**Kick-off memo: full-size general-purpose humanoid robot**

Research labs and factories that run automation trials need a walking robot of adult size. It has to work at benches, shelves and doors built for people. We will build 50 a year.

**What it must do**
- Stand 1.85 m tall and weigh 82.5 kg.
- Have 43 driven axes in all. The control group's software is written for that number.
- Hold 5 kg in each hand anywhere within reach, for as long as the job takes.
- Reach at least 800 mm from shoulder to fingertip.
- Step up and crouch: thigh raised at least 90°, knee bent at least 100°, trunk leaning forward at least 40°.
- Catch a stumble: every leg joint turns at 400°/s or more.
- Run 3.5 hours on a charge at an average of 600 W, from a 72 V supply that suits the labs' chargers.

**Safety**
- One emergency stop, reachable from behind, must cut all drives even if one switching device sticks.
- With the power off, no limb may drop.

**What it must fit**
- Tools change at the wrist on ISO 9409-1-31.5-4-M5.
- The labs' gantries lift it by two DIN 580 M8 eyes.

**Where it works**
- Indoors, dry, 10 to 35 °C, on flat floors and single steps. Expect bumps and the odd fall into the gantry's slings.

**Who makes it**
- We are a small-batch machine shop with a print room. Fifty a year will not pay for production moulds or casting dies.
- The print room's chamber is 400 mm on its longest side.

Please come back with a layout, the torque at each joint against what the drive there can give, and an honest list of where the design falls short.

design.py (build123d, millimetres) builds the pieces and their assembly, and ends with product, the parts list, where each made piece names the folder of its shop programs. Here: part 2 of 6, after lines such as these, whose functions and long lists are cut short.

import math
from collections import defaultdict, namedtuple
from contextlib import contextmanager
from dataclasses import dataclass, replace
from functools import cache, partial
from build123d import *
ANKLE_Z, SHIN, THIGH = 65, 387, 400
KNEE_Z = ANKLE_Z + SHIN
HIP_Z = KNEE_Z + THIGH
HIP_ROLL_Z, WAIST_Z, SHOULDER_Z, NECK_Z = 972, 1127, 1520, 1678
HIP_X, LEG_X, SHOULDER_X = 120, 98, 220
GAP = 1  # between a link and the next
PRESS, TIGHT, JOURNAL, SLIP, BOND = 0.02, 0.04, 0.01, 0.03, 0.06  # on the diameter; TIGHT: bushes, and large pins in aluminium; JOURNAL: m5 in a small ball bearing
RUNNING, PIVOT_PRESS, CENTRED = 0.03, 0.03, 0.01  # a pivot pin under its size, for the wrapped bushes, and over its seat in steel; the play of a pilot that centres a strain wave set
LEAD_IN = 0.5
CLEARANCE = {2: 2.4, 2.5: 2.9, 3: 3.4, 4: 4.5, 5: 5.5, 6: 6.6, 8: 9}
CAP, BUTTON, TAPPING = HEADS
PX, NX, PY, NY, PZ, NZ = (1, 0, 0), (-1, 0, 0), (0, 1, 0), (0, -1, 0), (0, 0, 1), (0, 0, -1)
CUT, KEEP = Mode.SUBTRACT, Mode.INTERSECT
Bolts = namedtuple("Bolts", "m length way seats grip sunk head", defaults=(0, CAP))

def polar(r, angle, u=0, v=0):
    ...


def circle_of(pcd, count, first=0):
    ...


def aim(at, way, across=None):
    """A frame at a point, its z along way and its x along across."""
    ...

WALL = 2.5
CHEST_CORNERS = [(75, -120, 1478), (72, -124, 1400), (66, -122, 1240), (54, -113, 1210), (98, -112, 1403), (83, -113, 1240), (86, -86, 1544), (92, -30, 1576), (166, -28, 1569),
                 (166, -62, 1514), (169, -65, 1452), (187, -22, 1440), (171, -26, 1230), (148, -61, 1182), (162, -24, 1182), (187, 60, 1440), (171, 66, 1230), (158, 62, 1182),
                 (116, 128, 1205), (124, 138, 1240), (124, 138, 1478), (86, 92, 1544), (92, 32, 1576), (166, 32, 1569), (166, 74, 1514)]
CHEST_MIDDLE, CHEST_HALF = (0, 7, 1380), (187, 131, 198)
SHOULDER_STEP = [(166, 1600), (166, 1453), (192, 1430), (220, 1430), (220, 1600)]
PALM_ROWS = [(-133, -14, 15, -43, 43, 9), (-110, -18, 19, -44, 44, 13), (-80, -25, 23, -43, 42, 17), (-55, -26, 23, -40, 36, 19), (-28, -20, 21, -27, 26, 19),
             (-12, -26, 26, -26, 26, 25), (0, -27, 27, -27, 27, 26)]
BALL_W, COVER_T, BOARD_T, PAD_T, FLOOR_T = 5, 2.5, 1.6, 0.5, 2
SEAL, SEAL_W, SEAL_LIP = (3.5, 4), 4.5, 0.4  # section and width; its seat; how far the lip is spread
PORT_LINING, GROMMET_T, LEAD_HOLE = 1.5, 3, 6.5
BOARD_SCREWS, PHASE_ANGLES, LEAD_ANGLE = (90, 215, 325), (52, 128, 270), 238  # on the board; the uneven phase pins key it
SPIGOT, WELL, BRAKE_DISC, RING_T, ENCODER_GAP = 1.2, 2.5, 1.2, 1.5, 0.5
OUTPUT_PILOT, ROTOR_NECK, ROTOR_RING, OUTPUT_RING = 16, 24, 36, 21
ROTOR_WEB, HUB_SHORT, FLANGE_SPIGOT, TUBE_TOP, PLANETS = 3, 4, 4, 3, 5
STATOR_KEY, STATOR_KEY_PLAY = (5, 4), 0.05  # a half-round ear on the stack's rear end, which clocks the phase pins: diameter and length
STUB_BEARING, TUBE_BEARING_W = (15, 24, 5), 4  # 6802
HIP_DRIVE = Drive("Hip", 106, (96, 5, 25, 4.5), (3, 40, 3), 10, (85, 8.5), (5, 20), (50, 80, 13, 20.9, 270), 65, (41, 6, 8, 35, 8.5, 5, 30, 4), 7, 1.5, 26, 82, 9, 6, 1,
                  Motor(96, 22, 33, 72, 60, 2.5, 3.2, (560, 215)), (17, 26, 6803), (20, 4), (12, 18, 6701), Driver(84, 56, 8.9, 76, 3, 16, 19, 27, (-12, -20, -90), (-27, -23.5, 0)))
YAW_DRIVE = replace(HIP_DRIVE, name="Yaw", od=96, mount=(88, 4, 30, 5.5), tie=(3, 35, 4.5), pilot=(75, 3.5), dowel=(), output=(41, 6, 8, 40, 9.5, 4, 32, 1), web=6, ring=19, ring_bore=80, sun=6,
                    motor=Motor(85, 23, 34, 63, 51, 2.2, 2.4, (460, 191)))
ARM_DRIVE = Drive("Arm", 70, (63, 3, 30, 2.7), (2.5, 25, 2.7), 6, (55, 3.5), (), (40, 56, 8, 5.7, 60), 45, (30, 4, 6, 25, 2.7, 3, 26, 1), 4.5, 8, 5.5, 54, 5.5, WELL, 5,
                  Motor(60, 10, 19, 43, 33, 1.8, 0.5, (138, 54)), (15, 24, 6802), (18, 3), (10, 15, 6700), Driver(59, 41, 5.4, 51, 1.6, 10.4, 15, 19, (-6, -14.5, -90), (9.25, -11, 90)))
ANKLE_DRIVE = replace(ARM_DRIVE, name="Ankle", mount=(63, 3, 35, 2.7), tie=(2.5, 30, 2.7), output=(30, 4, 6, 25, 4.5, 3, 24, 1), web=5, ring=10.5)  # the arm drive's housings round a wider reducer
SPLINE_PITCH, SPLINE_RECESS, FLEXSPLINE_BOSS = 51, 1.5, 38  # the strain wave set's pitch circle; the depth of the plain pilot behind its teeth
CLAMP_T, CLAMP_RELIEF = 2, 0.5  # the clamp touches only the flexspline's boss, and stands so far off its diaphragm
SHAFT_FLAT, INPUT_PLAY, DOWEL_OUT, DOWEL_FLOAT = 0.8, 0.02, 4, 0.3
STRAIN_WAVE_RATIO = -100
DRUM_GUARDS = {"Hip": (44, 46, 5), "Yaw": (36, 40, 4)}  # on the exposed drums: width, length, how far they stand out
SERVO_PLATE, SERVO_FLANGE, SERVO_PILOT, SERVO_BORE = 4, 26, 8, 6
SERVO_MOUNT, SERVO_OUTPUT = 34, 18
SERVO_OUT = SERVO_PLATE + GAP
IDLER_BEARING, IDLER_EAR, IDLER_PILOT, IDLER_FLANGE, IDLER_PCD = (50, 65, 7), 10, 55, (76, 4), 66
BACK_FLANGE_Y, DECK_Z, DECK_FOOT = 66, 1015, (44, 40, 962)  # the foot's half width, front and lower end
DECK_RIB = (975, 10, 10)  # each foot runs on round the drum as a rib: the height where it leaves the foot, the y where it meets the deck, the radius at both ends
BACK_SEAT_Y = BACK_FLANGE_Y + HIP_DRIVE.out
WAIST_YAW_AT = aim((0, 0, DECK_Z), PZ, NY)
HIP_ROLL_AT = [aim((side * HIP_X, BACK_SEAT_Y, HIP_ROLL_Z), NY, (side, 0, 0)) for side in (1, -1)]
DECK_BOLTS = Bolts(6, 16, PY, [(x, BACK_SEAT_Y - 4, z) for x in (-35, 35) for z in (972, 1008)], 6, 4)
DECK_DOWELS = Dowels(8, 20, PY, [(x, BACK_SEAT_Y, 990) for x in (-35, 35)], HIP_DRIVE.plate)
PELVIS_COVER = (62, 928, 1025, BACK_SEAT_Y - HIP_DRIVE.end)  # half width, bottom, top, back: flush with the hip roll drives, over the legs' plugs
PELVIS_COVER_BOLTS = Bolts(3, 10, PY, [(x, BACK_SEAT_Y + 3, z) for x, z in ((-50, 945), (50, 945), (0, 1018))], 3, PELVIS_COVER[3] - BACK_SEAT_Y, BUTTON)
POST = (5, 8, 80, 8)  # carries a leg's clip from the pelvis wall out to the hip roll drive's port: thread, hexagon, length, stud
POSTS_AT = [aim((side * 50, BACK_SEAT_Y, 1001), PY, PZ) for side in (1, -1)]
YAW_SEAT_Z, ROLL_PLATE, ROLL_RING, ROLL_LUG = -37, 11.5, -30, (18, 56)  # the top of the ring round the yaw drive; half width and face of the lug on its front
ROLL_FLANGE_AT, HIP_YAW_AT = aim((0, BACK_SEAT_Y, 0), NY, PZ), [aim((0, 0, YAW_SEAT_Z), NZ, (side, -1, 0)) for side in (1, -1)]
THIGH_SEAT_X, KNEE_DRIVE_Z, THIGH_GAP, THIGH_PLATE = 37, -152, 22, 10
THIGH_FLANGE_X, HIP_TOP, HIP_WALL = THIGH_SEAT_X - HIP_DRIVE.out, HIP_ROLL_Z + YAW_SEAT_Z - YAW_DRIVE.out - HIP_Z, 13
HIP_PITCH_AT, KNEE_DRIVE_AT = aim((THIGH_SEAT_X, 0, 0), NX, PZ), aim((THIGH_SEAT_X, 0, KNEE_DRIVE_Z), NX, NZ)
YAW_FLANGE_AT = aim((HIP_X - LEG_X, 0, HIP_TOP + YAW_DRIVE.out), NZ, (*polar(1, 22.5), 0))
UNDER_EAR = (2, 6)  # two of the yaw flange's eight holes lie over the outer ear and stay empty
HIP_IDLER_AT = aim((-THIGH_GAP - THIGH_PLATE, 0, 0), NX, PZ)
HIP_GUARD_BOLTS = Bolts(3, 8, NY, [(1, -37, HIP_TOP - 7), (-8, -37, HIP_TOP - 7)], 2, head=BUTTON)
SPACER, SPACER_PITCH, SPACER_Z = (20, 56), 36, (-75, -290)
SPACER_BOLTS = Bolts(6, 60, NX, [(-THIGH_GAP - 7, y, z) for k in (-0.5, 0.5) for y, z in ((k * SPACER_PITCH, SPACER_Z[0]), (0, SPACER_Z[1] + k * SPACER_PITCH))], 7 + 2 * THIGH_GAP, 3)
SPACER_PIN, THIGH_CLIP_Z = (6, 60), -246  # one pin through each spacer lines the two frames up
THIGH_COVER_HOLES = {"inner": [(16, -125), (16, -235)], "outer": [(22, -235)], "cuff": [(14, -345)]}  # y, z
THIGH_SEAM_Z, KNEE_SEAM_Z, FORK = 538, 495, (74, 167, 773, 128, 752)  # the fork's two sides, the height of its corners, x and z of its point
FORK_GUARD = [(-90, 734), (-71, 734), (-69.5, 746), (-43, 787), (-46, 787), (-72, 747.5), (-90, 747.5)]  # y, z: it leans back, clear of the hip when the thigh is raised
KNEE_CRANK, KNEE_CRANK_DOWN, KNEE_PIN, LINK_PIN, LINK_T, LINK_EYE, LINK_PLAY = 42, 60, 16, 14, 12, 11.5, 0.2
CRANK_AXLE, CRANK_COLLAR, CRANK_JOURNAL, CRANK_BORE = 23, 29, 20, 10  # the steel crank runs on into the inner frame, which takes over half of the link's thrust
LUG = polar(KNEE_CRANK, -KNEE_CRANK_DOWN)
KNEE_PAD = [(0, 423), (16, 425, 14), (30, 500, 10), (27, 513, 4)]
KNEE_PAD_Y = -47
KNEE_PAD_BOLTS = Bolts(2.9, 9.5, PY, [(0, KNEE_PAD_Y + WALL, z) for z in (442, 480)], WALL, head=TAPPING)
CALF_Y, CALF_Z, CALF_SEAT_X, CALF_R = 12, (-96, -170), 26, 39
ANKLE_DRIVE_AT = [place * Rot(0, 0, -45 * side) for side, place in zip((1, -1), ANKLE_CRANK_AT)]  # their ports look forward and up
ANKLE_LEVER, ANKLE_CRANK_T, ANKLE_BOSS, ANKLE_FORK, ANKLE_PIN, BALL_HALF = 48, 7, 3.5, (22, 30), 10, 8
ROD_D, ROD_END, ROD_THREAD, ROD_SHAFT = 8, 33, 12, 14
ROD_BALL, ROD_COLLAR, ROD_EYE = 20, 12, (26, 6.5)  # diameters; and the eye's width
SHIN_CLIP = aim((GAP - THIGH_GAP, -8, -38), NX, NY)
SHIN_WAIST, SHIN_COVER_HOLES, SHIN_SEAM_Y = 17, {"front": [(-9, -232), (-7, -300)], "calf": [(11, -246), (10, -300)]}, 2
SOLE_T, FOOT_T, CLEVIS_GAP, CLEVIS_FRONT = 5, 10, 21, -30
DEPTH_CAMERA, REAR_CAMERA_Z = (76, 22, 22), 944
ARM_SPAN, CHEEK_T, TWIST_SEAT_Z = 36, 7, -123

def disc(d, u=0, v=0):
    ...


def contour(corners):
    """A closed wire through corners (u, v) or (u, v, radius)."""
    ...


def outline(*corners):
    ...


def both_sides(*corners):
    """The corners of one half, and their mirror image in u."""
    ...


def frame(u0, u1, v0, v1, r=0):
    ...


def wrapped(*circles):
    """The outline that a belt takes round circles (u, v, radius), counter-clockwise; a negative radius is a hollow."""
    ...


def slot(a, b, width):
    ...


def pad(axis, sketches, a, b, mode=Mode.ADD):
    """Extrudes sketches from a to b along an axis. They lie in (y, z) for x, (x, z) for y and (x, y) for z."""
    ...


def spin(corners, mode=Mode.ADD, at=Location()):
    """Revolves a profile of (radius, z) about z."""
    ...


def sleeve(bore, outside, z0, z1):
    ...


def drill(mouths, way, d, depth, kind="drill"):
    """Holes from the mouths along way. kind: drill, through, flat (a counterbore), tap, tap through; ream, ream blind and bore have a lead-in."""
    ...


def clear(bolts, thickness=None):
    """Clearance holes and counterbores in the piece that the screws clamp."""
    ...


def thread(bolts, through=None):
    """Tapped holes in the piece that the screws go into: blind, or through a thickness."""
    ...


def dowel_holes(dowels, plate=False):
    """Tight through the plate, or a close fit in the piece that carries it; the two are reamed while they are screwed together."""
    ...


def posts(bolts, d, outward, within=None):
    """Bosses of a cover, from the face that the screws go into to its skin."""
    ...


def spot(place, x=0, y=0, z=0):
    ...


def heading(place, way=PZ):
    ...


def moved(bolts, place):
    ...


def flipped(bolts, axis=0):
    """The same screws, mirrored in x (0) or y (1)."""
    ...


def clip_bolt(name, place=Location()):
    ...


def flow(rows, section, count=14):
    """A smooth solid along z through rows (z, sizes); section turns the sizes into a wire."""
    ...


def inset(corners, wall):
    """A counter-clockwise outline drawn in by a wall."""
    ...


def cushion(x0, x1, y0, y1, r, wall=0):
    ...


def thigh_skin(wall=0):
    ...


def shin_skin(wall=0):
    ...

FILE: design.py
@cache
def chest_skin(wall=0):
    corners = [tuple(m + (c - m) * (1 - wall / h) for c, m, h in zip((side * x, y, z), CHEST_MIDDLE, CHEST_HALF)) for x, y, z in CHEST_CORNERS for side in (1, -1)]
    with BuildPart() as skin:
        ConvexPolyhedron(corners)
        pad("y", [outline(*[(side * (x - wall), z - wall / 2) for x, z in SHOULDER_STEP]) for side in (1, -1)], -150, 150, CUT)
    return skin.part


@cache
def palm_skin(wall=0):
    return flow(PALM_ROWS, partial(cushion, wall=wall), 16)


# ======== Drives ========
def ring_holes(d):
    """The holes through the ring: those for the drive's own screws, and those for the link's. A small drive's own two lie to its sides, so that the link has two screws where its load comes in."""
    holes = circle_of(d.mount[0], 8, 22.5)
    return (circle_of(d.mount[0], 4, 45), holes) if d.large else (holes[2::4], [p for k, p in enumerate(holes) if k % 4 != 2])


def tie_bolts(d):
    m, length, sunk = d.tie
    return Bolts(m, length, PZ, [(*p, -sunk) for p in ring_holes(d)[0]], -d.ring_back - sunk, sunk)


def mount_bolts(d, place=Location()):
    _, m, length, grip = d.mount
    return moved(Bolts(m, length, PZ, [(*p, grip) for p in ring_holes(d)[1]], grip - (d.ring_front if d.large else d.ring_back), d.plate - grip), place)


def output_bolts(d, place=Location(), thickness=0, longer=0, skip=(), head=CAP):
    """Through the link and the output flange into the reducer."""
    pcd, m, count, length, grip = d.output[:5]
    seats = [(*p, d.out + grip + longer) for k, p in enumerate(circle_of(pcd, count, 180 / count)) if k not in skip]
    return moved(Bolts(m, length + longer, PZ, seats, grip + longer, max(thickness - grip - longer, 0), head), place)


def output_dowels(d):
    return circle_of(d.output[0], d.output[7])


def cover_bolts(d):
    """Through cover and driver housing into the motor housing."""
    return Bolts(2.5, 20 if d.large else 16, NZ, [(*p, d.end) for p in circle_of(d.od - 5.2, 3)], d.back - d.end, head=BUTTON)


def board_at(d):
    """The driver board lies on its pad with its parts toward the cover, so that all its sockets are open while that is off."""
    return aim((0, 0, d.deck - PAD_T), NZ, PX)


def board_bolts(d):
    return Bolts(2.5, 5, PZ, [(*polar(d.board.pcd / 2, angle), BOARD_T) for angle in BOARD_SCREWS], PAD_T + BOARD_T, head=BUTTON)


def phase_pins(d):
    return [polar(d.board.pins / 2, angle) for angle in PHASE_ANGLES]


def lead_hole(d):
    """For the plugs of encoder, brake and thermistor."""
    return polar(d.board.d / 2 - LEAD_HOLE / 2 - 1.5, LEAD_ANGLE)


def supply_sockets(d):
    """On the board, both with their mouths to -x: one behind the side port, one facing the hollow shaft. The x of the mouth and of the back, and y."""
    r, depth = d.board.d / 2, 17 if d.large else 13.5
    return [(3.5 - r, 3.5 - r + depth, (d.board.port - d.board.socket) / 2 - PORT_LINING - 0.25), (r - 4.5 - depth, r - 4.5, 0)]


def socket_windows(d, way=1):
    """Room for their solder pins, seen from the board (1) or from the motor (-1)."""
    return [frame(mouth + (8 if d.large else 1.5), back + 2.5, way * y - d.board.window / 2, way * y + d.board.window / 2, 3) for mouth, back, y in supply_sockets(d)]


def drive_seat(d, place, outside=False, sunk=False):
    """Pilot bore, dowel hole and screw holes in the link that carries a drive; it is bored from the drive's side, or else from outside. sunk: at the end of a deep pocket."""
    drill([spot(place, z=d.plate * outside)], heading(place, NZ if outside else PZ), d.pilot[0], d.plate, "bore")
    if d.dowel and sunk:
        drill([spot(place, d.mount[0] / 2, 0, d.plate)], heading(place, NZ), d.dowel[0] + 0.05, d.plate, "ream")
    elif d.dowel:
        drill([spot(place, x=d.mount[0] / 2)], heading(place), d.dowel[0] + 0.05, DOWEL_OUT + 0.5, "ream blind")
    clear(mount_bolts(d, place), d.mount[3])


def drive_hub(d, place, thickness, blind=0, in_line=False, **screws):
    """Pilot bore, dowel holes and screw holes in the link that a drive turns; in_line: reamed from the idler's side, in one set-up with its seat."""
    drill([spot(place, z=d.out + thickness * in_line)], heading(place, NZ if in_line else PZ), OUTPUT_PILOT, blind or thickness, "bore" if blind else "ream")
    drill([spot(place, *p, d.out) for p in output_dowels(d)], heading(place), d.output[5] + 0.05, DOWEL_OUT + 0.5, "ream blind")
    clear(output_bolts(d, place, thickness, **screws))


def gear_housing_profile(d):
    r, seat, c = d.od / 2, (d.bearing[1] - PRESS) / 2, LEAD_IN
    lip, pilot, top = (d.face - PRESS) / 2 + SEAL[0], (d.pilot[0] - SLIP) / 2, d.pilot[1]
    return [(seat + c, d.ring_front), (r - c, d.ring_front), (r, d.ring_front + c), (r, -c), (r - c, 0), (pilot, 0), (pilot, top - c), (pilot - c, top),
            (lip + c, top), (lip, top - c), (lip, d.bearing_front), (seat, d.bearing_front), (seat, d.ring_front + c)]


def make_gear_housing(d):
    with BuildPart() as housing:
        spin(gear_housing_profile(d))
        clear(tie_bolts(d), -d.ring_front - d.tie[2])
        drill([(*p, 0) for p in ring_holes(d)[1]], NZ, CLEARANCE[d.mount[1]], -d.ring_front, "through")
        if d.dowel:
            drill([(d.mount[0] / 2, 0, 0)], NZ, d.dowel[0] - PRESS, -d.ring_front, "ream")
    return housing.part


def motor_housing_profile(d):
    r, seat, c, spigot, top = d.od / 2, (d.ball[1] - PRESS) / 2, LEAD_IN, (d.ring_bore - d.pilot_play) / 2, d.ring_back + SPIGOT
    land, front, rear = d.ball[1] / 2 - 1.2, d.ball_front - BALL_W, d.stack_back + HUB_SHORT + BALL_W
    return [(r - c, d.back), (r, d.back + c), (r, d.ring_back - c), (r - c, d.ring_back), (spigot, d.ring_back), (spigot, top - 0.3), (spigot - 0.3, top),
            (seat + c, top), (seat, top - c), (seat, front), (land, front), (land, rear), (seat, rear), (seat, d.back)]


def make_motor_housing(d):
    m = d.motor
    with BuildPart() as housing:
        spin(motor_housing_profile(d))
        pad("z", disc(m.od + BOND), d.back, d.stack_back + HUB_SHORT, CUT)
        spin(sleeve(d.hub, m.od + BOND, d.stack_back, d.stack_front), CUT)  # stator seat
        spin(sleeve(d.hub, m.od - 2, d.stack_front, d.floor), CUT)  # room for the end windings
        pad("z", disc(STATOR_KEY[0] + STATOR_KEY_PLAY, 0, m.od / 2), d.back, d.stack_back + STATOR_KEY[1] + 0.5, CUT)  # keyway
        if d.wall > WELL:
            spin(sleeve(d.hub, m.gap, d.floor, d.ring_back - WELL), CUT)  # well of the brake
        if not d.large:
            thread(mount_bolts(d))
        thread(tie_bolts(d))
        thread(cover_bolts(d))
    return housing.part


def rotor_shaft_profile(d):
    bore, journal, rim, c = (d.tube + 1) / 2, (d.ball[0] + JOURNAL) / 2, (d.motor.bore - BOND) / 2, LEAD_IN
    web, mouth, nose = d.stack_back - ROTOR_WEB, d.stack_front + 2 + BRAKE_DISC, d.gears_back + d.sun
    neck, recess, seat, step = (ROTOR_NECK - BOND) / 2, OUTPUT_RING / 2 + 0.5, (d.tube_ball[1] - JOURNAL) / 2, d.rings + RING_T + 0.5
    return [(recess, d.rings), (neck, d.rings), (neck, web), (rim + 1.5, web), (rim + 1.5, d.stack_back - 2),
            (rim, d.stack_back - 2), (rim, mouth - c), (rim - c, mouth), (journal, mouth), (journal, nose - c), (journal - c, nose), (bore, nose),
            (bore, step + TUBE_BEARING_W), (seat, step + TUBE_BEARING_W), (seat, step + 0.3), (seat + 0.3, step), (recess, step)]


def shaft_flats(d, play=0):
    """What the two flats that drive the reducer take off the shaft."""
    return [frame(*sorted((side * (d.ball[0] / 2 - SHAFT_FLAT + play), side * (d.ball[0] / 2 + 1))), -5, 5) for side in (1, -1)]


def make_rotor_shaft(d):
    shoulder, cup = d.stack_back + HUB_SHORT, d.motor.bore - 3
    with BuildPart() as shaft:
        spin(rotor_shaft_profile(d))
        spin(sleeve(d.ball[0] + JOURNAL, cup, shoulder, d.stack_front + 2 + BRAKE_DISC), CUT)  # the cup that goes over the bearing hub
        spin(sleeve(d.tube_ball[1] + 2, cup, d.stack_back - 1, shoulder), CUT)  # leaves a shoulder for the inner ring
        pad("z", shaft_flats(d), d.gears_back, 0, CUT)
    return shaft.part


def output_flange_profile(d):
    seat, c, pilot, bore, socket = (d.bearing[0] + PRESS) / 2, LEAD_IN, (OUTPUT_PILOT - SLIP) / 2, d.tube / 2 - 1, (d.tube + BOND) / 2
    spigot, tip = (d.centring - JOURNAL) / 2, d.bearing_back - FLANGE_SPIGOT
    return [(socket + c, tip), (spigot - c, tip), (spigot, tip + c), (spigot, d.bearing_back), (seat - c, d.bearing_back), (seat, d.bearing_back + c), (seat, d.shoulder),
            (d.face / 2, d.shoulder), (d.face / 2, d.out - c), (d.face / 2 - c, d.out), (pilot, d.out), (pilot, d.out + 2 - c), (pilot - c, d.out + 2), (bore + 1, d.out + 2),
            (bore, d.out + 1), (bore, TUBE_TOP), (socket, TUBE_TOP), (socket, tip + c)]


def make_output_flange(d):
    with BuildPart() as flange:
        spin(output_flange_profile(d))
        drill([(*p[:2], d.out) for p in map(tuple, output_bolts(d).seats)], NZ, CLEARANCE[d.output[1]], d.out - d.bearing_back, "through")
        drill([(*p, d.bearing_back) for p in output_dowels(d)], PZ, d.output[5] - PRESS, d.out - d.bearing_back, "ream")
    return flange.part


def driver_housing_profile(d):
    r, pilot, c, top = d.od / 2, (d.motor.od + BOND - SLIP) / 2, LEAD_IN, d.back + RING_T
    return [(0, d.rim), (r - 0.3, d.rim), (r, d.rim + 0.3), (r, d.back), (pilot, d.back), (pilot, top - c), (pilot - c, top), (0, top)]


def make_driver_housing(d):
    """Its floor parts the motor from board and cables, carries the encoder's reader and takes the board's heat."""
    m, top, at = d.motor, d.back + RING_T, board_at(d)
    flip = lambda points, z: [(x, -y, z) for x, y in points]
    with BuildPart() as housing:
        spin(driver_housing_profile(d))
        pad("z", disc(m.od), d.rim, d.deck, CUT)
        pad("z", frame(-d.od, 0, -d.board.port / 2, d.board.port / 2), d.rim, d.parts + PORT_LINING, CUT)  # side port
        spin(sleeve(d.tube + 2, ROTOR_RING + BOND, d.back, top), CUT)  # seat of the reader
        spin(sleeve(m.gap + 2.4, m.od - 3, d.back, top), CUT)  # room for the end windings
        pad("z", slot(polar(ROTOR_RING / 2 - 3, -LEAD_ANGLE), polar(m.gap / 2 + 2, -LEAD_ANGLE), 5.6), d.back, top, CUT)  # the reader's lead lies in here
        pad("z", socket_windows(d, -1), d.deck, top, CUT)
        drill([(0, 0, d.deck)], PZ, d.tube - 1, top - d.deck, "through")
        drill(flip(phase_pins(d), d.deck), PZ, d.board.pin + 2.4, top - d.deck, "through")
        drill(flip([lead_hole(d)], d.deck), PZ, LEAD_HOLE, top - d.deck, "through")
        thread(moved(board_bolts(d), at), top - d.deck)
        drill([(x, y, d.rim) for x, y, _ in cover_bolts(d).seats], PZ, CLEARANCE[2.5], d.back - d.rim + LEAD_IN)
    return housing.part


def drive_cover_profile(d, stub=False):
    r, pilot, c, top = d.od / 2, (d.motor.od - SLIP) / 2, LEAD_IN, d.rim + 1.5
    rim = [(r - 0.3, d.end), (r, d.end + 0.3), (r, d.rim), (pilot, d.rim), (pilot, top - c), (pilot - c, top), (pilot - 1.5, top), (pilot - 1.5, d.rim)]
    if not stub:
        return [(0, d.end), *rim, (0, d.rim)]
    journal, shoulder = (STUB_BEARING[0] + JOURNAL) / 2, d.out - 2 * ARM_SPAN
    tip = shoulder - STUB_BEARING[2]
    return [(0, tip), (journal - c, tip), (journal, tip + c), (journal, shoulder), (journal + 1.3, shoulder), (journal + 1.3, d.end), *rim, (0, d.rim)]


def make_drive_cover(d, stub=False):
    with BuildPart() as cover:
        spin(drive_cover_profile(d, stub))
        pad("z", frame(-d.od, 0, -d.board.port / 2, d.board.port / 2), d.rim, d.rim + 2, CUT)  # at the side port
        clear(cover_bolts(d), COVER_T)
    return cover.part


def make_cable_tube(d):
    with BuildPart() as tube:
        spin(sleeve(d.tube - 2, d.tube + JOURNAL, d.rings, TUBE_TOP))
    return tube.part


def make_drum_guard(d):
    """A rib along the motor housing, about its +x side."""
    (width, length, proud), r, front = DRUM_GUARDS[d.name], d.od / 2, d.ring_back - 2
    with BuildPart() as guard:
        pad("z", frame(r - 10, r + proud, -width / 2, width / 2, 2), front - length, front)
        pad("z", disc(d.od), front - length, front, CUT)
    return guard.part


def bearing_spacer_profile(d=ARM_DRIVE):
    return sleeve(d.bearing[1] - 4, d.bearing[1] - 0.1, d.ring_front + 1.5, d.shimmed)


def make_bearing_spacer():
    with BuildPart() as spacer:
        spin(bearing_spacer_profile())
    return spacer.part


def bearing_clamp_profile(d=ARM_DRIVE):
    bore, r, boss = d.centring / 2 + 0.25, d.bearing[0] / 2 + 2.5, FLEXSPLINE_BOSS / 2 - 0.5
    low, relief = d.bearing_back - CLAMP_T, d.bearing_back - CLAMP_T + CLAMP_RELIEF
    return [(bore, low), (boss, low), (boss, relief), (r, relief), (r, d.bearing_back), (bore, d.bearing_back)]


def make_bearing_clamp(d=ARM_DRIVE):
    with BuildPart() as clamp:
        spin(bearing_clamp_profile(d))
        drill(output_seats(d, d.bearing_back), NZ, CLEARANCE[d.output[1]], CLAMP_T, "through")
        drill([(*p, d.bearing_back) for p in output_dowels(d)], NZ, d.output[5] + 0.4, CLAMP_T, "through")
    return clamp.part


def shim_sizes(d):
    """Bore and outside of the shims at an output bearing's two rings."""
    return {"inner": (d.bearing[0] + 0.1, d.bearing[0] + 5), "outer": (d.bearing[1] - 4, d.bearing[1] - 0.1)}


def board_holes(d):
    """x, y, diameter, and the diameter that stays free of copper."""
    return [(0, 0, d.tube - 0.7, d.tube + 2.4), (*lead_hole(d), LEAD_HOLE, LEAD_HOLE + 1), *[(x, y, 2.7, 6) for x, y, _ in board_bolts(d).seats]]


def socket_seat(d):
    return d.board.pin + 1.2


def make_driver_board(d):
    with BuildPart() as board:
        pad("z", disc(d.board.d), 0, BOARD_T)
        pad("z", [*[disc(size, x, y) for x, y, size, _ in board_holes(d)], *[disc(socket_seat(d), *p) for p in phase_pins(d)]], 0, BOARD_T, CUT)
    return board.part


def make_thermal_pad(d):
    with BuildPart() as sheet:
        pad("z", disc(d.board.d), -PAD_T, 0)
        pad("z", [*[disc(size + 0.4, x, y) for x, y, size, _ in board_holes(d)], *[disc(d.board.pin + 2.4, *p) for p in phase_pins(d)], *socket_windows(d)], -PAD_T, 0, CUT)
    return sheet.part


def make_phase_socket(d):
    """Stands in the board and takes the stator's pin from below; without its spring fingers"""
    bore, seat, top = d.board.pin / 2 + 0.01, (socket_seat(d) - 0.1) / 2, BOARD_T + d.board.bay - 1.8
    with BuildPart() as socket:
        spin([(bore + 0.3, 0), (seat, 0), (seat, BOARD_T), (seat + 0.4, BOARD_T), (seat + 0.4, top), (bore, top), (bore, 0.4)])
    return socket.part


def make_ring(bore, outside, z0, z1):
    with BuildPart() as ring:
        spin(sleeve(bore, outside, z0, z1))
    return ring.part


def make_seal(shaft, outside, width, top):
    """Its lip is drawn as it is before the shaft spreads it."""
    bore = shaft / 2
    with BuildPart() as seal:
        spin([(outside / 2, top - width), (outside / 2, top), (bore + 0.5, top), (bore - SEAL_LIP, top - 0.7 * width), (bore + 1, top - width)])
    return seal.part


def make_port_grommet(d):
    """Open toward the cover, so that a cable is laid in with its plug on."""
    half, height = d.board.port / 2, d.board.bay + PORT_LINING
    with BuildPart() as grommet:
        pad("x", frame(-half, half, 0, height), -GROMMET_T, 0)
        pad("x", frame(PORT_LINING - half, half - PORT_LINING, -2, d.board.bay, 1), -GROMMET_T, 0, CUT)
    return grommet.part


def make_cable_bush(hole, length):
    r, bore = (hole + TIGHT) / 2, hole / 2 - 0.8
    with BuildPart() as bush:
        spin([(bore, -length), (r, -length), (r, 0), (r + 1.2, 0), (r + 1.2, 0.8), (bore + 0.6, 0.8), (bore, 0.2)])
    return bush.part


def make_stator(d):
    m, front, back = d.motor, d.stack_front, d.stack_back
    inner, outer = m.gap / 2 + 1.3, m.od / 2 - m.rim
    with BuildPart() as stator:
        spin(sleeve(m.gap, m.od, back, front))
        pad("z", disc(STATOR_KEY[0], 0, m.od / 2), back, back + STATOR_KEY[1])
        for z, way in ((front, 1), (back, -1)):  # end windings
            tip = z + way * d.overhang
            spin([(inner, z), (outer, z), (outer, tip - way), (outer - 1, tip), (inner + 1, tip), (inner, tip - way)])
        r, pin_tip = d.board.pin / 2, d.rim + 2
        for x, y in phase_pins(d):  # in insulating posts; they plug into the driver board
            spin([(0, pin_tip), (r - 0.4, pin_tip), (r, pin_tip + 0.6), (r, d.deck), (r + 1, d.deck), (r + 1, back - d.overhang + 1.5), (0, back - d.overhang + 1.5)], at=Pos(x, -y, 0))
    return stator.part


def make_brake_coil(d):
    """In the large drives its magnet reaches into the rotor's cup."""
    with BuildPart() as coil:
        spin(sleeve(d.hub + BOND, d.motor.gap - 2, d.stack_front + 2.2 + BRAKE_DISC, d.ring_back - WELL))
        if d.large:
            spin(sleeve(d.hub + BOND, d.motor.bore - 5, d.stack_front - 5, d.ring_back - WELL))
    return coil.part


def ratio_of(gears):
    return (1 + gears.ring / gears.sun) / (1 - gears.ring * gears.step / (gears.output * gears.planet)) if gears else STRAIN_WAVE_RATIO


def gear_rows(d, gears):
    """From the motor's side: where the sun's row begins and ends, and the output's."""
    low, high = d.gears_back + gears.cage, d.bearing_back - d.web - 0.3 - gears.cage
    return low, (low + high - 0.5) / 2, (low + high + 0.5) / 2, high


def output_ring_radius(gears):
    return gears.module * (gears.output + 8.5) / 2


def dowel_slots(dowel, places, low, high):
    """In a reducer: close across and long toward the axis, so that the dowels take the torque and only the pilot centres."""
    ends = lambda p: [tuple(Vector(p) + Vector(p).normalized() * way * DOWEL_FLOAT)[:2] for way in (-1, 1)]
    pad("z", [slot(*ends(p), dowel + 0.05) for p in places], low, high, CUT)


def make_reducer_ring(d, gears):
    """Fixed ring or circular spline of a bought reducer."""
    r, seat, bore, top = d.od / 2, (d.bearing[1] - PRESS - d.pilot_play) / 2, d.ring_bore / 2, d.shimmed if gears else d.ring_front + 1.5
    inside = [(SPLINE_PITCH / 2, top), (SPLINE_PITCH / 2, d.ring_back + SPLINE_RECESS), (bore, d.ring_back + SPLINE_RECESS)]
    if gears:
        (low, high, _, _), room, teeth = gear_rows(d, gears), output_ring_radius(gears) + 0.45, gears.module * gears.ring / 2
        lip = d.ring_front - 1 if d.large else d.bearing_back - 1.5
        inside = [(seat - 2.5, top), (seat - 2.5, lip), (room, lip), (room, high), (teeth, high), (teeth, low), (bore, low)]
    with BuildPart() as ring:
        spin([(bore, d.ring_back), (r, d.ring_back), (r, d.ring_front), (seat, d.ring_front), (seat, top), *inside])
        ties, mounts = ([(*p, d.ring_front) for p in holes] for holes in ring_holes(d))
        drill(ties, NZ, CLEARANCE[d.tie[0]] if d.large else CLEARANCE[d.mount[1]], d.ring)
        drill(mounts, NZ, *((d.mount[1], ring_thread(d)) if d.large else (CLEARANCE[d.mount[1]], d.ring)))
        if d.dowel:
            dowel_slots(d.dowel[0], [(d.mount[0] / 2, 0)], DOWEL_OUT - d.dowel[1] - 1, d.ring_front)
    return ring.part


def ring_thread(d):
    return d.mount[2] - mount_bolts(d).grip + 2


def output_seats(d, z):
    return [(p.X, p.Y, z) for p in output_bolts(d).seats]


def output_holes(d, top):
    """In a reducer's output member: the bore that centres it on the flange, threads and dowel slots."""
    drill([(0, 0, top)], NZ, d.centring + JOURNAL, d.bearing_back - top + d.web, "ream")
    drill(output_seats(d, top), NZ, d.output[1], d.web)
    dowel_slots(d.output[5], output_dowels(d), top - d.web, top)


def make_output_ring(d, gears):
    clamp, r, teeth, web = (0.7 * d.bearing[0] + 0.3 * d.bearing[1]) / 2, output_ring_radius(gears), gears.module * gears.output / 2, d.bearing_back - d.web
    shoulder, low = d.bearing_back - (3 if d.large else 2), gear_rows(d, gears)[2]
    with BuildPart() as ring:
        spin([(0, d.bearing_back), (clamp, d.bearing_back), (clamp, shoulder), (r, shoulder), (r, low), (teeth, low), (teeth, web), (0, web)])
        output_holes(d, d.bearing_back)
    return ring.part


def make_planet_carrier(d, gears):
    """The stepped planets in their free cage."""
    (low, high, step, top), m = gear_rows(d, gears), gears.module
    circle = m * (gears.sun + gears.planet)
    with BuildPart() as carrier:
        for z in (low - gears.cage, top):
            spin(sleeve(circle - 14 * m, circle + 14 * m, z, z + gears.cage))
        pad("z", [disc(m * gears.planet - 0.1, *p) for p in circle_of(circle, PLANETS)], low, high)
        pad("z", [disc(m * gears.step - 0.1, *p) for p in circle_of(circle, PLANETS)], high, top)
    return carrier.part


def make_reducer_input(d, outside, top):
    """Sun gear or wave generator: driven by the shaft's two flats, and bonded; its ground hub runs in the rotor seal and bears on the rotor bearing's inner ring."""
    bore, hub = (d.ball[0] + JOURNAL + INPUT_PLAY) / 2, d.rotor_seal[0] / 2
    with BuildPart() as wheel:
        spin([(bore, d.ball_front), (hub - LEAD_IN, d.ball_front), (hub, d.ball_front + LEAD_IN), (hub, d.gears_back), (outside / 2, d.gears_back), (outside / 2, top), (bore, top)])
        pad("z", shaft_flats(d, BOND / 2), d.gears_back + 0.3, top)
    return wheel.part


def make_flexspline(d=ARM_DRIVE):
    r, top, boss = SPLINE_PITCH / 2 - 0.15, d.bearing_back - CLAMP_T, FLEXSPLINE_BOSS / 2
    with BuildPart() as cup:
        spin([(0, top), (0, top - d.web), (boss, top - d.web), (boss, top - 0.8), (r - 0.7, top - 0.8), (r - 0.7, d.gears_back), (r, d.gears_back), (r, top)])
        output_holes(d, top)
    return cup.part


def servo_mount(place=Location()):
    return moved(Bolts(2.5, 6, PZ, [(*p, 1.4) for p in circle_of(SERVO_MOUNT, 4, 45)], 1.4, SERVO_PLATE - 1.4), place)


def servo_output(place=Location(), thickness=5, grip=5):
    return moved(Bolts(3, grip + 5, PZ, [(*p, SERVO_OUT + grip) for p in circle_of(SERVO_OUTPUT, 4, 45)], grip, thickness - grip), place)


def servo_seat(place, outside=False):
    drill([spot(place, z=SERVO_PLATE * outside)], heading(place, NZ if outside else PZ), SERVO_FLANGE + 2.05, SERVO_PLATE, "bore")
    clear(servo_mount(place))


def servo_hub(place, thickness=5, grip=5):
    drill([spot(place, z=SERVO_OUT)], heading(place), SERVO_PILOT + 0.05, thickness, "ream")
    clear(servo_output(place, thickness, grip))

def make_servo_case(servo):
    r, flange, rear = servo.d / 2, SERVO_FLANGE / 2, -servo.length
    with BuildPart() as case:
        spin([(SERVO_BORE / 2, rear - servo.boss), (6, rear - servo.boss), (6, rear), (r - 1, rear), (r, rear + 1), (r, 0), (flange + 1, 0), (flange + 1, 2), (flange + 0.03, 2),
              (flange + 0.03, -1), (flange + 1.5, -1), (flange + 1.5, -5.1), (SERVO_BORE / 2, -5.1)])
        drill([(p.X, p.Y, 0) for p in servo_mount().seats], NZ, 2.5, 6)
    return case.part


def make_servo_output():
    flange, pilot = SERVO_FLANGE / 2, SERVO_PILOT / 2
    with BuildPart() as output:
        spin([(SERVO_BORE / 2, -5.05), (flange + 1.4, -5.05), (flange + 1.4, -1.05), (flange, -1.05), (flange, SERVO_OUT), (pilot, SERVO_OUT), (pilot, SERVO_OUT + 1.5), (SERVO_BORE / 2, SERVO_OUT + 1.5)])
        drill([(p.X, p.Y, SERVO_OUT) for p in servo_output().seats], NZ, 3, 6.5)
    return output.part


def idler_bolts(place=Location(), count=4):
    return moved(Bolts(4, 12, PZ, [(*p, IDLER_FLANGE[1]) for p in circle_of(IDLER_PCD, count, 45)], IDLER_FLANGE[1], head=BUTTON), place)


def idler_hub_profile():
    journal, pilot, (flange, t), c = (IDLER_BEARING[0] + PRESS) / 2, (IDLER_PILOT - SLIP) / 2, IDLER_FLANGE, LEAD_IN
    shoulder = -IDLER_EAR - GAP
    tip = shoulder - IDLER_BEARING[2]
    return [(journal - 3, tip), (journal - c, tip), (journal, tip + c), (journal, shoulder), (pilot - c, shoulder), (pilot, shoulder + c), (pilot, 0), (flange / 2, 0), (flange / 2, t - 1),
            (flange / 2 - 1, t), (18.5, t), (18.5, t + 1), (17.5, t + 2), (0, t + 2), (0, 1.5), (journal - 3, 1.5)]


def make_idler_hub():
    with BuildPart() as hub:
        spin(idler_hub_profile())
        clear(idler_bolts(count=8))
    return hub.part


def idler_ear(place, count=4):
    drill([place.position], heading(place, NZ), IDLER_PILOT, IDLER_EAR, "bore")
    thread(idler_bolts(place, count), IDLER_EAR)


def idler_seat(place, thickness):
    mouth, way = spot(place, z=-IDLER_EAR - GAP), heading(place, NZ)
    add(Solid.make_cylinder(IDLER_BEARING[1] / 2 - 2, thickness, Plane(mouth, z_dir=way)), mode=CUT)
    drill([mouth], way, IDLER_BEARING[1] - PRESS, IDLER_BEARING[2], "bore")


# ======== Pelvis and legs ========
def make_pelvis_wall():
    front = BACK_SEAT_Y - HIP_DRIVE.plate
    with BuildPart() as wall:
        pad("y", wrapped((122, 968, 63), (0, 1225, -200), (-122, 968, 63), (0, 830, -98)), front, BACK_SEAT_Y)
        for place in HIP_ROLL_AT:
            drive_seat(HIP_DRIVE, place)
        pad("y", frame(-22, 22, 940, 1004, 8), front, BACK_SEAT_Y, CUT)
        pad("y", [slot((side * 68, 1014), (side * 68, 1021), 17) for side in (1, -1)], front, BACK_SEAT_Y, CUT)  # cables to the legs
        clear(DECK_BOLTS)
        dowel_holes(DECK_DOWELS, True)
        thread(PELVIS_COVER_BOLTS, HIP_DRIVE.plate)
        drill([place.position for place in POSTS_AT], NY, POST[0], HIP_DRIVE.plate, "tap through")
    return wall.part


def make_pelvis_deck():
    (half, front, low), (root, tip, r) = DECK_FOOT, DECK_RIB
    back, top = BACK_SEAT_Y - HIP_DRIVE.plate, DECK_Z + HIP_DRIVE.plate
    with BuildPart() as deck:
        pad("z", wrapped((0, 0, 56), (half - 2, back - 2, 2), (2 - half, back - 2, 2)), low, top)
        pad("x", outline((-60, low), (front, low), (front, root, r), (tip, DECK_Z, r), (-60, DECK_Z)), -60, 60, CUT)  # leaves the feet and their ribs
        pad("z", disc(HIP_DRIVE.od + 2), low, DECK_Z, CUT)
        pad("z", frame(-20, 20, 0, back), low, DECK_Z, CUT)  # between the two feet
        drive_seat(HIP_DRIVE, WAIST_YAW_AT)
        thread(DECK_BOLTS)
        dowel_holes(DECK_DOWELS)
    return deck.part


def make_pelvis_cover():
    half, low, high, back = PELVIS_COVER
    with BuildPart() as cover:
        pad("y", frame(-half, half, low, high, 6), BACK_SEAT_Y, back)
        fillet(cover.edges().group_by(Axis.Y)[-1], 4)
        pad("y", frame(WALL - half, half - WALL, low + WALL, high - WALL, 6 - WALL), BACK_SEAT_Y, back - WALL, CUT)
        pad("x", frame(BACK_SEAT_Y - 5, back - WALL, HIP_ROLL_Z - 15, high - 4, 2), -half, half, CUT)  # open to the wall, so that it slides on over the cables
        pad("y", frame(-DEPTH_CAMERA[0] / 2 - 2, DEPTH_CAMERA[0] / 2 + 2, low + 1, REAR_CAMERA_Z + DEPTH_CAMERA[1] / 2 + 2, 4), back - 9, back - WALL)  # the camera's seat
        posts(PELVIS_COVER_BOLTS, 10, back - BACK_SEAT_Y - 1)
        clear(PELVIS_COVER_BOLTS)
        pad("y", frame(-DEPTH_CAMERA[0] / 2 - 0.1, DEPTH_CAMERA[0] / 2 + 0.1, REAR_CAMERA_Z - DEPTH_CAMERA[1] / 2 - 0.1, REAR_CAMERA_Z + DEPTH_CAMERA[1] / 2 + 0.1, 4.1), back - 9, back, CUT)
    return cover.part


def make_hip_roll_bracket():
    low, front = YAW_SEAT_Z - YAW_DRIVE.plate, BACK_FLANGE_Y - ROLL_PLATE
    with BuildPart() as bracket:
        pad("z", wrapped((0, 0, 52), (40, BACK_FLANGE_Y - 4, 4), (-40, BACK_FLANGE_Y - 4, 4)), low, 37)
        pad("z", frame(-ROLL_LUG[0], ROLL_LUG[0], -ROLL_LUG[1], 0, 2), low, 37)
        fillet(bracket.edges().filter_by(Axis.Z).filter_by(lambda edge: abs(abs(edge.center().X) - ROLL_LUG[0]) < 0.01 and edge.center().Y > -52), 4.5)  # the lug's roots
        pad("x", outline((-60, low), (BACK_FLANGE_Y, low), (BACK_FLANGE_Y, 37), (front, 37), (front, 4, 9), (38, 4), (4, ROLL_RING, 12), (-60, ROLL_RING)), -60, 60, KEEP)  # two ribs
        pad("y", wrapped((0, 0, 37), (-56, -6, 4), (-56, low, 4), (56, low, 4), (56, -6, 4)), -60, 70, KEEP)
        pad("z", [disc(YAW_DRIVE.od + 1), frame(-36.5, 36.5, 20, front, 8.5)], YAW_SEAT_Z, 40, CUT)
        drive_seat(YAW_DRIVE, HIP_YAW_AT[0])
        drive_hub(HIP_DRIVE, ROLL_FLANGE_AT, ROLL_PLATE)
        drill([(x, -ROLL_LUG[1], (low + ROLL_RING) / 2) for x in (-9, 9)], PY, 4, 4.5)  # for the gauge that sets the joint's zero
    return bracket.part


def make_hip_bracket():
    inner, outer, under = GAP - THIGH_GAP, THIGH_FLANGE_X, HIP_TOP - HIP_WALL
    with BuildPart() as bracket:
        pad("x", wrapped((0, 0, 48), (75, under - 1, -40), (33, HIP_TOP, 2), (-33, HIP_TOP, 2), (-75, under - 1, -40)), inner, outer)
        pad("z", disc(120), HIP_TOP, HIP_TOP + 3, CUT)
        pad("z", disc(70, outer), under, HIP_TOP)
        pad("y", frame(inner + IDLER_EAR, outer - HIP_WALL, -60, under, 6.5), -60, 60, CUT)
        pad("x", frame(-8.3, 8.3, 33, under, 5.2), 0, outer, CUT)  # cable way
        drive_hub(YAW_DRIVE, YAW_FLANGE_AT, HIP_WALL + 6.5, skip=UNDER_EAR)
        drive_hub(HIP_DRIVE, HIP_PITCH_AT, HIP_WALL, in_line=True)
        idler_seat(HIP_IDLER_AT, IDLER_EAR)
        for bolts in (HIP_GUARD_BOLTS, flipped(HIP_GUARD_BOLTS, 1)):
            thread(bolts)
    return bracket.part


def make_hip_guard():
    """Closes the front of the hip bracket."""
    x0, x1 = GAP - THIGH_GAP + IDLER_EAR + 0.5, THIGH_FLANGE_X - HIP_WALL - 0.5
    with BuildPart() as guard:
        pad("x", wrapped((0, 0, 44), (0, 45, 37)), x0, x1)
        pad("x", [frame(-45.5, -30, z, z + 3) for z in (8, 15, 22)], x0, x1)  # ribs
        pad("x", slot(polar(42, 220), polar(44.5, 220), 3), x0, x1)
        pad("x", wrapped((0, 0, 41.5), (0, 45, 35)), x0, x1, CUT)
        pad("x", [frame(-20, 60, -60, 0), frame(-30, 60, 0, 100), frame(-60, 0, 45, 100)], x0, x1, CUT)
        pad("y", frame(x0 - 1.5, x1 + 1, HIP_TOP - HIP_WALL + 1, HIP_TOP - 1, 2), -37, -35)
        pad("y", outline((x0, 44), (x1, 44), (x1, 52), (x1 - 6, 58), (x1 - 6, 61), (x0 + 6, 61), (x0 + 6, 58), (x0, 52)), -37, -35)
        clear(HIP_GUARD_BOLTS)
    return guard.part


def thigh_cover_bolts(which, front, x):
    """M3 screws of a cover, on the plate's face at x."""
    way = 1 if x > 0 else -1
    return Bolts(3, 8, (way, 0, 0), [(x + 3 * way, -y * front, z) for y, z in THIGH_COVER_HOLES[which]], 3, 40, BUTTON)


def cover_screws(front):
    """For the front (1) or rear (-1) cover and for the cuff."""
    side = THIGH_GAP + THIGH_PLATE
    return [thigh_cover_bolts("inner", front, -side), thigh_cover_bolts("outer", front, THIGH_SEAT_X)], [thigh_cover_bolts("cuff", front, x) for x in (-side, side)]


def make_outer_thigh_frame():
    inner, knee = THIGH_SEAT_X - HIP_DRIVE.plate, THIGH_GAP + THIGH_PLATE
    with BuildPart() as plate:
        pad("x", wrapped((0, 0, 54), (-78, -76, -40), (0, KNEE_DRIVE_Z, 54), (-129, -275, -100), (0, -THIGH, 27), (129, -275, -100), (0, KNEE_DRIVE_Z, 54), (78, -76, -40)), THIGH_GAP, THIGH_SEAT_X)
        pad("x", [frame(-70, 70, SPACER_Z[0] + 11, 70), frame(-70, 70, -215, SPACER_Z[0] - 11)], THIGH_GAP, inner, CUT)  # room for hip bracket and crank
        pad("x", frame(-70, 70, -450, -285), knee, THIGH_SEAT_X, CUT)
        pad("x", [frame(-15, 15, -262, -216, 6.5), frame(-8.5, 8.5, -368, -322, 6.5)], THIGH_GAP + 3, THIGH_SEAT_X, CUT)
        drive_seat(HIP_DRIVE, HIP_PITCH_AT)
        drive_seat(HIP_DRIVE, KNEE_DRIVE_AT)
        drill([(THIGH_GAP, 0, -THIGH)], PX, KNEE_PIN + 2, THIGH_PLATE, "ream")
        for seat in SPACER_BOLTS.seats:
            thread(SPACER_BOLTS._replace(seats=[seat]), (THIGH_SEAT_X if seat[2] > -285 else knee) - THIGH_GAP)
        drill([(THIGH_GAP, 0, z) for z in SPACER_Z], PX, SPACER_PIN[0] - PRESS, THIGH_SEAT_X - THIGH_GAP, "ream")
        for front in (1, -1):
            cover, cuff = cover_screws(front)
            thread(cover[1])
            thread(cuff[1], THIGH_PLATE)
    return plate.part


def make_inner_thigh_frame():
    outer = -THIGH_GAP - THIGH_PLATE
    with BuildPart() as plate:
        pad("x", wrapped((0, 0, 42), (-430, -240, -400), (0, -THIGH, 27), (430, -240, -400)), outer, -THIGH_GAP)
        pad("x", [frame(-24, 24, -226, -172, 6.5), frame(-24, 24, -117, -90, 6.5), frame(-8.5, 8.5, -368, -322, 6.5)], outer + 2.5, -THIGH_GAP, CUT)
        idler_ear(HIP_IDLER_AT)
        drill([(-THIGH_GAP, 0, -THIGH)], NX, KNEE_PIN + 2, THIGH_PLATE, "ream")
        drill([(-THIGH_GAP, 0, KNEE_DRIVE_Z)], NX, CRANK_JOURNAL + 2, THIGH_PLATE, "bore")
        clear(SPACER_BOLTS, 7)
        drill([(-THIGH_GAP, 0, z) for z in SPACER_Z], NX, SPACER_PIN[0] + SLIP, THIGH_PLATE, "ream")
        thread(clip_bolt("Flat cable clip", aim((-THIGH_GAP, 0, THIGH_CLIP_Z), PX)), THIGH_PLATE)
        for front in (1, -1):
            for bolts in cover_screws(front):
                thread(bolts[0], THIGH_PLATE)
    return plate.part


def make_thigh_spacer():
    with BuildPart() as spacer:
        pad("x", wrapped((SPACER_PITCH / 2, 0, SPACER[0] / 2), (0, 24, -18), (-SPACER_PITCH / 2, 0, SPACER[0] / 2), (0, -24, -18)), -THIGH_GAP, THIGH_GAP)
        drill([(THIGH_GAP, 0, 0)], NX, SPACER_PIN[0] + 0.05, 2 * THIGH_GAP, "ream")
        drill([(THIGH_GAP, k * SPACER_PITCH, 0) for k in (-0.5, 0.5)], NX, CLEARANCE[6], 2 * THIGH_GAP, "through")
    return spacer.part


def make_knee_crank(hand=1):
    """About the drive's axis, the arm along +y; the bridge of the clevis lies on the side away from the link."""
    half, root = LINK_T / 2 + LINK_PLAY, THIGH_FLANGE_X - HIP_WALL
    eye, bridge = (KNEE_CRANK, 0, 12), (KNEE_CRANK - 2, 19 * hand, 6.5)
    with BuildPart() as crank:
        pad("x", wrapped(*[(0, 0, 33), eye, bridge][::hand]), root, THIGH_FLANGE_X)
        pad("x", wrapped(eye, bridge), -15, root)
        pad("x", frame(0, 70, *sorted((-30 * hand, (LINK_EYE + 1.5) * hand))), -half, half, CUT)
        pad("x", disc(CRANK_AXLE), GAP - THIGH_GAP, root)
        pad("x", disc(CRANK_COLLAR), half + GAP, root)
        pad("x", disc(CRANK_JOURNAL - SLIP), -THIGH_GAP - THIGH_PLATE, GAP - THIGH_GAP)
        drive_hub(HIP_DRIVE, aim((THIGH_SEAT_X, 0, 0), NX, NY), HIP_WALL, blind=5)
        drill([(-THIGH_GAP - THIGH_PLATE, 0, 0)], PX, CRANK_BORE, THIGH_GAP + THIGH_PLATE + THIGH_FLANGE_X, "through")
        drill([(THIGH_FLANGE_X, KNEE_CRANK, 0)], NX, LINK_PIN - RUNNING - PIVOT_PRESS, THIGH_FLANGE_X + 15, "ream")
    return crank.part


def make_knee_link():
    length = THIGH + KNEE_DRIVE_Z
    with BuildPart() as link:
        pad("x", [disc(2 * LINK_EYE), disc(2 * LINK_EYE, 0, length)], -LINK_T / 2, LINK_T / 2)
        pad("x", frame(-8.5, 8.5, 0, length), -LINK_T / 2, LINK_T / 2)
        fillet(link.edges().filter_by(Axis.X).filter_by(lambda e: abs(abs(e.center().Y) - 8.5) < 0.01), 10)
        drill([(LINK_T / 2, 0, z) for z in (0, length)], NX, LINK_PIN + 2, LINK_T, "ream")
    return link.part


@cache
def thigh_shell():
    """The left thigh's skin as one shell, with its openings."""
    inner, outer, corner, point_x, point_z = FORK
    room = outline((16, 470), (16, 488), (27, 520, 30), (27, 575, 20), (70, 612), (90, 612), (90, 470))
    with BuildPart() as shell:
        add(thigh_skin())
        add(thigh_skin(WALL), mode=CUT)
        pad("y", outline((inner, corner), (point_x, point_z), (outer, corner), (outer, 940), (inner, 940)), -90, 0, CUT)
        pad("y", frame(inner, outer, 795, 940, 10), 0, 90, CUT)
        pad("x", [disc(HIP_DRIVE.od + 3, 0, HIP_Z + z) for z in (0, KNEE_DRIVE_Z)], LEG_X + THIGH_SEAT_X, 220, CUT)
        pad("x", room, 0, 220, CUT)  # for the calf when the knee is bent
    return shell.part


def fastened(bolts, skin, place=Location(), d=10):
    for screws in bolts:
        posts(moved(screws, place), d, 40, skin)
        clear(moved(screws, place))


@cache
def make_thigh_cover(front):
    with BuildPart() as cover:
        add(thigh_shell())
        pad("x", frame(*sorted((0, -100 * front)), THIGH_SEAM_Z, 940), 0, 220, KEEP)
        fastened(cover_screws(front)[0], thigh_skin(WALL / 2), Location((LEG_X, 0, HIP_Z)))
    return cover.part


def make_fork_guard():
    """Closes the thigh behind the point of its fork."""
    with BuildPart() as guard:
        pad("x", outline(*FORK_GUARD), FORK[0], FORK[1])
        add(thigh_skin(WALL + 0.1), mode=KEEP)
    return guard.part


@cache
def make_knee_cuff():
    """The thigh cover's lower end, a piece of its own for the printer's size."""
    with BuildPart() as cuff:
        add(thigh_shell())
        pad("x", frame(-100, 100, KNEE_SEAM_Z + 2, THIGH_SEAM_Z), 0, 220, KEEP)
        pad("y", frame(LEG_X - 32, LEG_X + 32, 470, KNEE_PAD[-1][1] + 2, 4), -90, -20, CUT)
        fastened(cover_screws(1)[1], thigh_skin(WALL / 2), Location((LEG_X, 0, HIP_Z)))
    return cuff.part


def shin_cover_bolts(which):
    return [Bolts(3, 8, (side, 0, 0), [(side * (SHIN_WAIST + 3), y, z) for y, z in SHIN_COVER_HOLES[which]], 3, 40, BUTTON) for side in (1, -1)]


def make_shin_frame():
    head, calf, (gap, fork), half = THIGH_GAP - GAP, CALF_SEAT_X + ANKLE_DRIVE.plate, ANKLE_FORK, LINK_T / 2 + LINK_PLAY
    drives = [(CALF_Y, z, CALF_R) for z in CALF_Z]
    with BuildPart() as shin:
        pad("x", wrapped((0, 0, 22), drives[0], drives[1], (-170, -290, -152), (0, -SHIN, 18), (140, -290, -122), drives[1], drives[0], (42, -50, -8), (*LUG, 12.5)), -calf, calf)
        for x0, x1, way in ((head, calf, 1), (SHIN_WAIST, calf, 0)):
            waist = frame(-70, 70, CALF_Z[0] + CALF_R - 1, 40) if way else frame(-70, 70, 62 - SHIN, CALF_Z[1] - CALF_R - 2)
            pad("x", waist, x0, x1, CUT)
            pad("x", waist, -x1, -x0, CUT)
        for side in (1, -1):
            pad("x", frame(-40, 40, -SHIN - 30, 62 - SHIN), *sorted((side * fork, side * calf)), CUT)
            pad("x", slot((0, -263), (0, -282), 22), *sorted((side * 2, side * calf)), CUT)
        pad("y", frame(-gap, gap, -SHIN - 40, 54 - SHIN, 16), -40, 40, CUT)  # ankle fork
        pad("y", frame(-half, half, -58, 40, 4.2), LUG[0] - LINK_EYE - 1, 60, CUT)  # for the knee link
        for place in ANKLE_DRIVE_AT:
            add(Solid.make_cylinder(ANKLE_DRIVE.od / 2 + 0.5, 70, Plane(place.position, z_dir=heading(place, NZ))), mode=CUT)
            drive_seat(ANKLE_DRIVE, place)
        thread(clip_bolt("Flat cable clip", SHIN_CLIP))
        drill([(head, 0, 0)], NX, KNEE_PIN - RUNNING - TIGHT, 2 * head, "ream")
        drill([(head, *LUG)], NX, LINK_PIN - RUNNING - TIGHT, 2 * head, "ream")
        drill([(fork, 0, -SHIN)], NX, ANKLE_PIN + 2, 2 * fork, "ream")
        for which in SHIN_COVER_HOLES:
            for bolts in shin_cover_bolts(which):
                thread(bolts)
    return shin.part


@cache
def shin_shell():
    with BuildPart() as shell:
        add(shin_skin())
        add(shin_skin(WALL), mode=CUT)
        pad("x", outline((-80, 116), (80, 116), (80, 385), (24, 385), (22, 412, 20), (34, 452, 30), (22, 484, 20), (0, KNEE_SEAM_Z, 20), (-80, KNEE_SEAM_Z)), -80, 80, KEEP)
        pad("y", frame(-23, 23, 60, 124, 20), -80, 80, CUT)  # arch over the ankle
        pad("z", frame(-ANKLE_FORK[1] - 0.3, ANKLE_FORK[1] + 0.3, -19, 19), 100, 130, CUT)
    return shell.part


def knee_pad_edge(grown=0):
    return Face(contour(inset([(*c, 0)[:3] for c in both_sides(*KNEE_PAD[1:])], -grown)))


def make_shin_cover():
    with BuildPart() as cover:
        add(shin_shell())
        pad("x", outline((-80, 100), (SHIN_SEAM_Y, 100), (SHIN_SEAM_Y, 215), (24, 245), (24, 385), (60, 385), (60, 510), (-80, 510)), -80, 80, KEEP)
        floor = Solid.extrude(Plane.XZ.offset(-KNEE_PAD_Y - WALL) * knee_pad_edge(WALL), (0, -20, 0)) & shin_skin(WALL / 2)
        add(floor.cut(Solid.make_box(90, 90, 40, Plane((-45, -80, KNEE_SEAM_Z)))))
        pad("y", knee_pad_edge(0.3), -80, KNEE_PAD_Y, CUT)
        clear(KNEE_PAD_BOLTS)
        fastened(shin_cover_bolts("front"), shin_skin(WALL / 2), Location((0, 0, KNEE_Z)))
    return cover.part


def make_calf_cover():
    with BuildPart() as cover:
        add(shin_shell())
        pad("x", outline((SHIN_SEAM_Y, 100), (80, 100), (80, 384), (24, 384), (24, 245), (SHIN_SEAM_Y, 215)), -80, 80, KEEP)
        pad("y", [frame(*sorted((side * 29, side * 80)), 228, 420, 8) for side in (1, -1)], 0, 80, CUT)  # cranks and rods work here
        fastened(shin_cover_bolts("calf"), shin_skin(WALL / 2), Location((0, 0, KNEE_Z)))
    return cover.part


def make_knee_pad():
    with BuildPart() as knee:
        pad("y", knee_pad_edge(), -70, KNEE_PAD_Y)
        pad("x", outline((KNEE_PAD_Y, 415), (-55, 415), (-63, 470, 200), (-57, 520), (KNEE_PAD_Y, 520)), -40, 40, KEEP)
        pad("z", outline(*both_sides((40, KNEE_PAD_Y), (40, KNEE_PAD_Y - 0.5), (19, -64, 20))), 400, 530, KEEP)
        thread(KNEE_PAD_BOLTS)
    return knee.part


def rod_bolt(x, y, z):
    side = 1 if x > 0 else -1
    return Bolts(8, 25, (side, 0, 0), [(x + side * BALL_HALF, y, z)], 2 * BALL_HALF, head=BUTTON)


def make_ankle_crank():
    """In its drive's frame, the arm along +x."""
    z = ANKLE_DRIVE.out
    with BuildPart() as crank:
        pad("z", wrapped((0, 0, 22.5), (ANKLE_LEVER, 0, 8.5)), z, z + ANKLE_CRANK_T)
        pad("z", disc(ROD_SHAFT, ANKLE_LEVER), z, z + ANKLE_CRANK_T + ANKLE_BOSS)  # seat of the ball's collar; it keeps the rod's nut off the arm
        drive_hub(ANKLE_DRIVE, Location(), ANKLE_CRANK_T)
        drill([(ANKLE_LEVER, 0, z + ANKLE_CRANK_T + ANKLE_BOSS)], NZ, 8, ANKLE_CRANK_T + ANKLE_BOSS, "tap through")
    return crank.part


def rod_length(span):
    return round(span - 2 * (ROD_END - ROD_THREAD))


def make_ankle_rod(span):
    with BuildPart() as rod:
        Cylinder(ROD_D / 2, rod_length(span))
    return rod.part


def make_rod_end_eye():
    outside, half = ROD_EYE[0], ROD_EYE[1] / 2
    with BuildPart() as eye:
        pad("x", disc(outside), -half, half)
        pad("z", frame(-half, half, -5, 5), 5, 17)
        spin([(0, 15), (3.2, 15), (6, 18), (6, ROD_END), (ROD_D / 2, ROD_END), (ROD_D / 2, ROD_END - ROD_THREAD - 2), (0, ROD_END - ROD_THREAD - 2)])
        Sphere(ROD_BALL / 2 + 0.02, mode=CUT)
    return eye.part


def make_rod_end_ball():
    with BuildPart() as ball:
        Sphere(ROD_BALL / 2, rotation=(0, 90, 0))
        pad("x", frame(-12, 12, -12, 12), 0.5 - BALL_HALF, BALL_HALF - 0.5, KEEP)
        pad("x", disc(ROD_COLLAR), -BALL_HALF, BALL_HALF)
        pad("x", disc(8.05), -BALL_HALF, BALL_HALF, CUT)
    return ball.part


def make_ankle_cross():
    x, y = ANKLE_FORK[0] - GAP, CLEVIS_GAP - GAP
    with BuildPart() as cross:
        pad("z", outline(*both_sides((9, -y, 2), (9, -9, 4.2), (x, -9, 2), (x, 9, 2), (9, 9, 4.2), (9, y, 2))), -9, 9)
        drill([(0, -y, 0)], PY, ANKLE_PIN - RUNNING - PIVOT_PRESS, 2 * y, "ream")
        drill([(x, 0, 0)], NX, ANKLE_PIN - RUNNING - PIVOT_PRESS, 2 * x, "ream")
    return cross.part
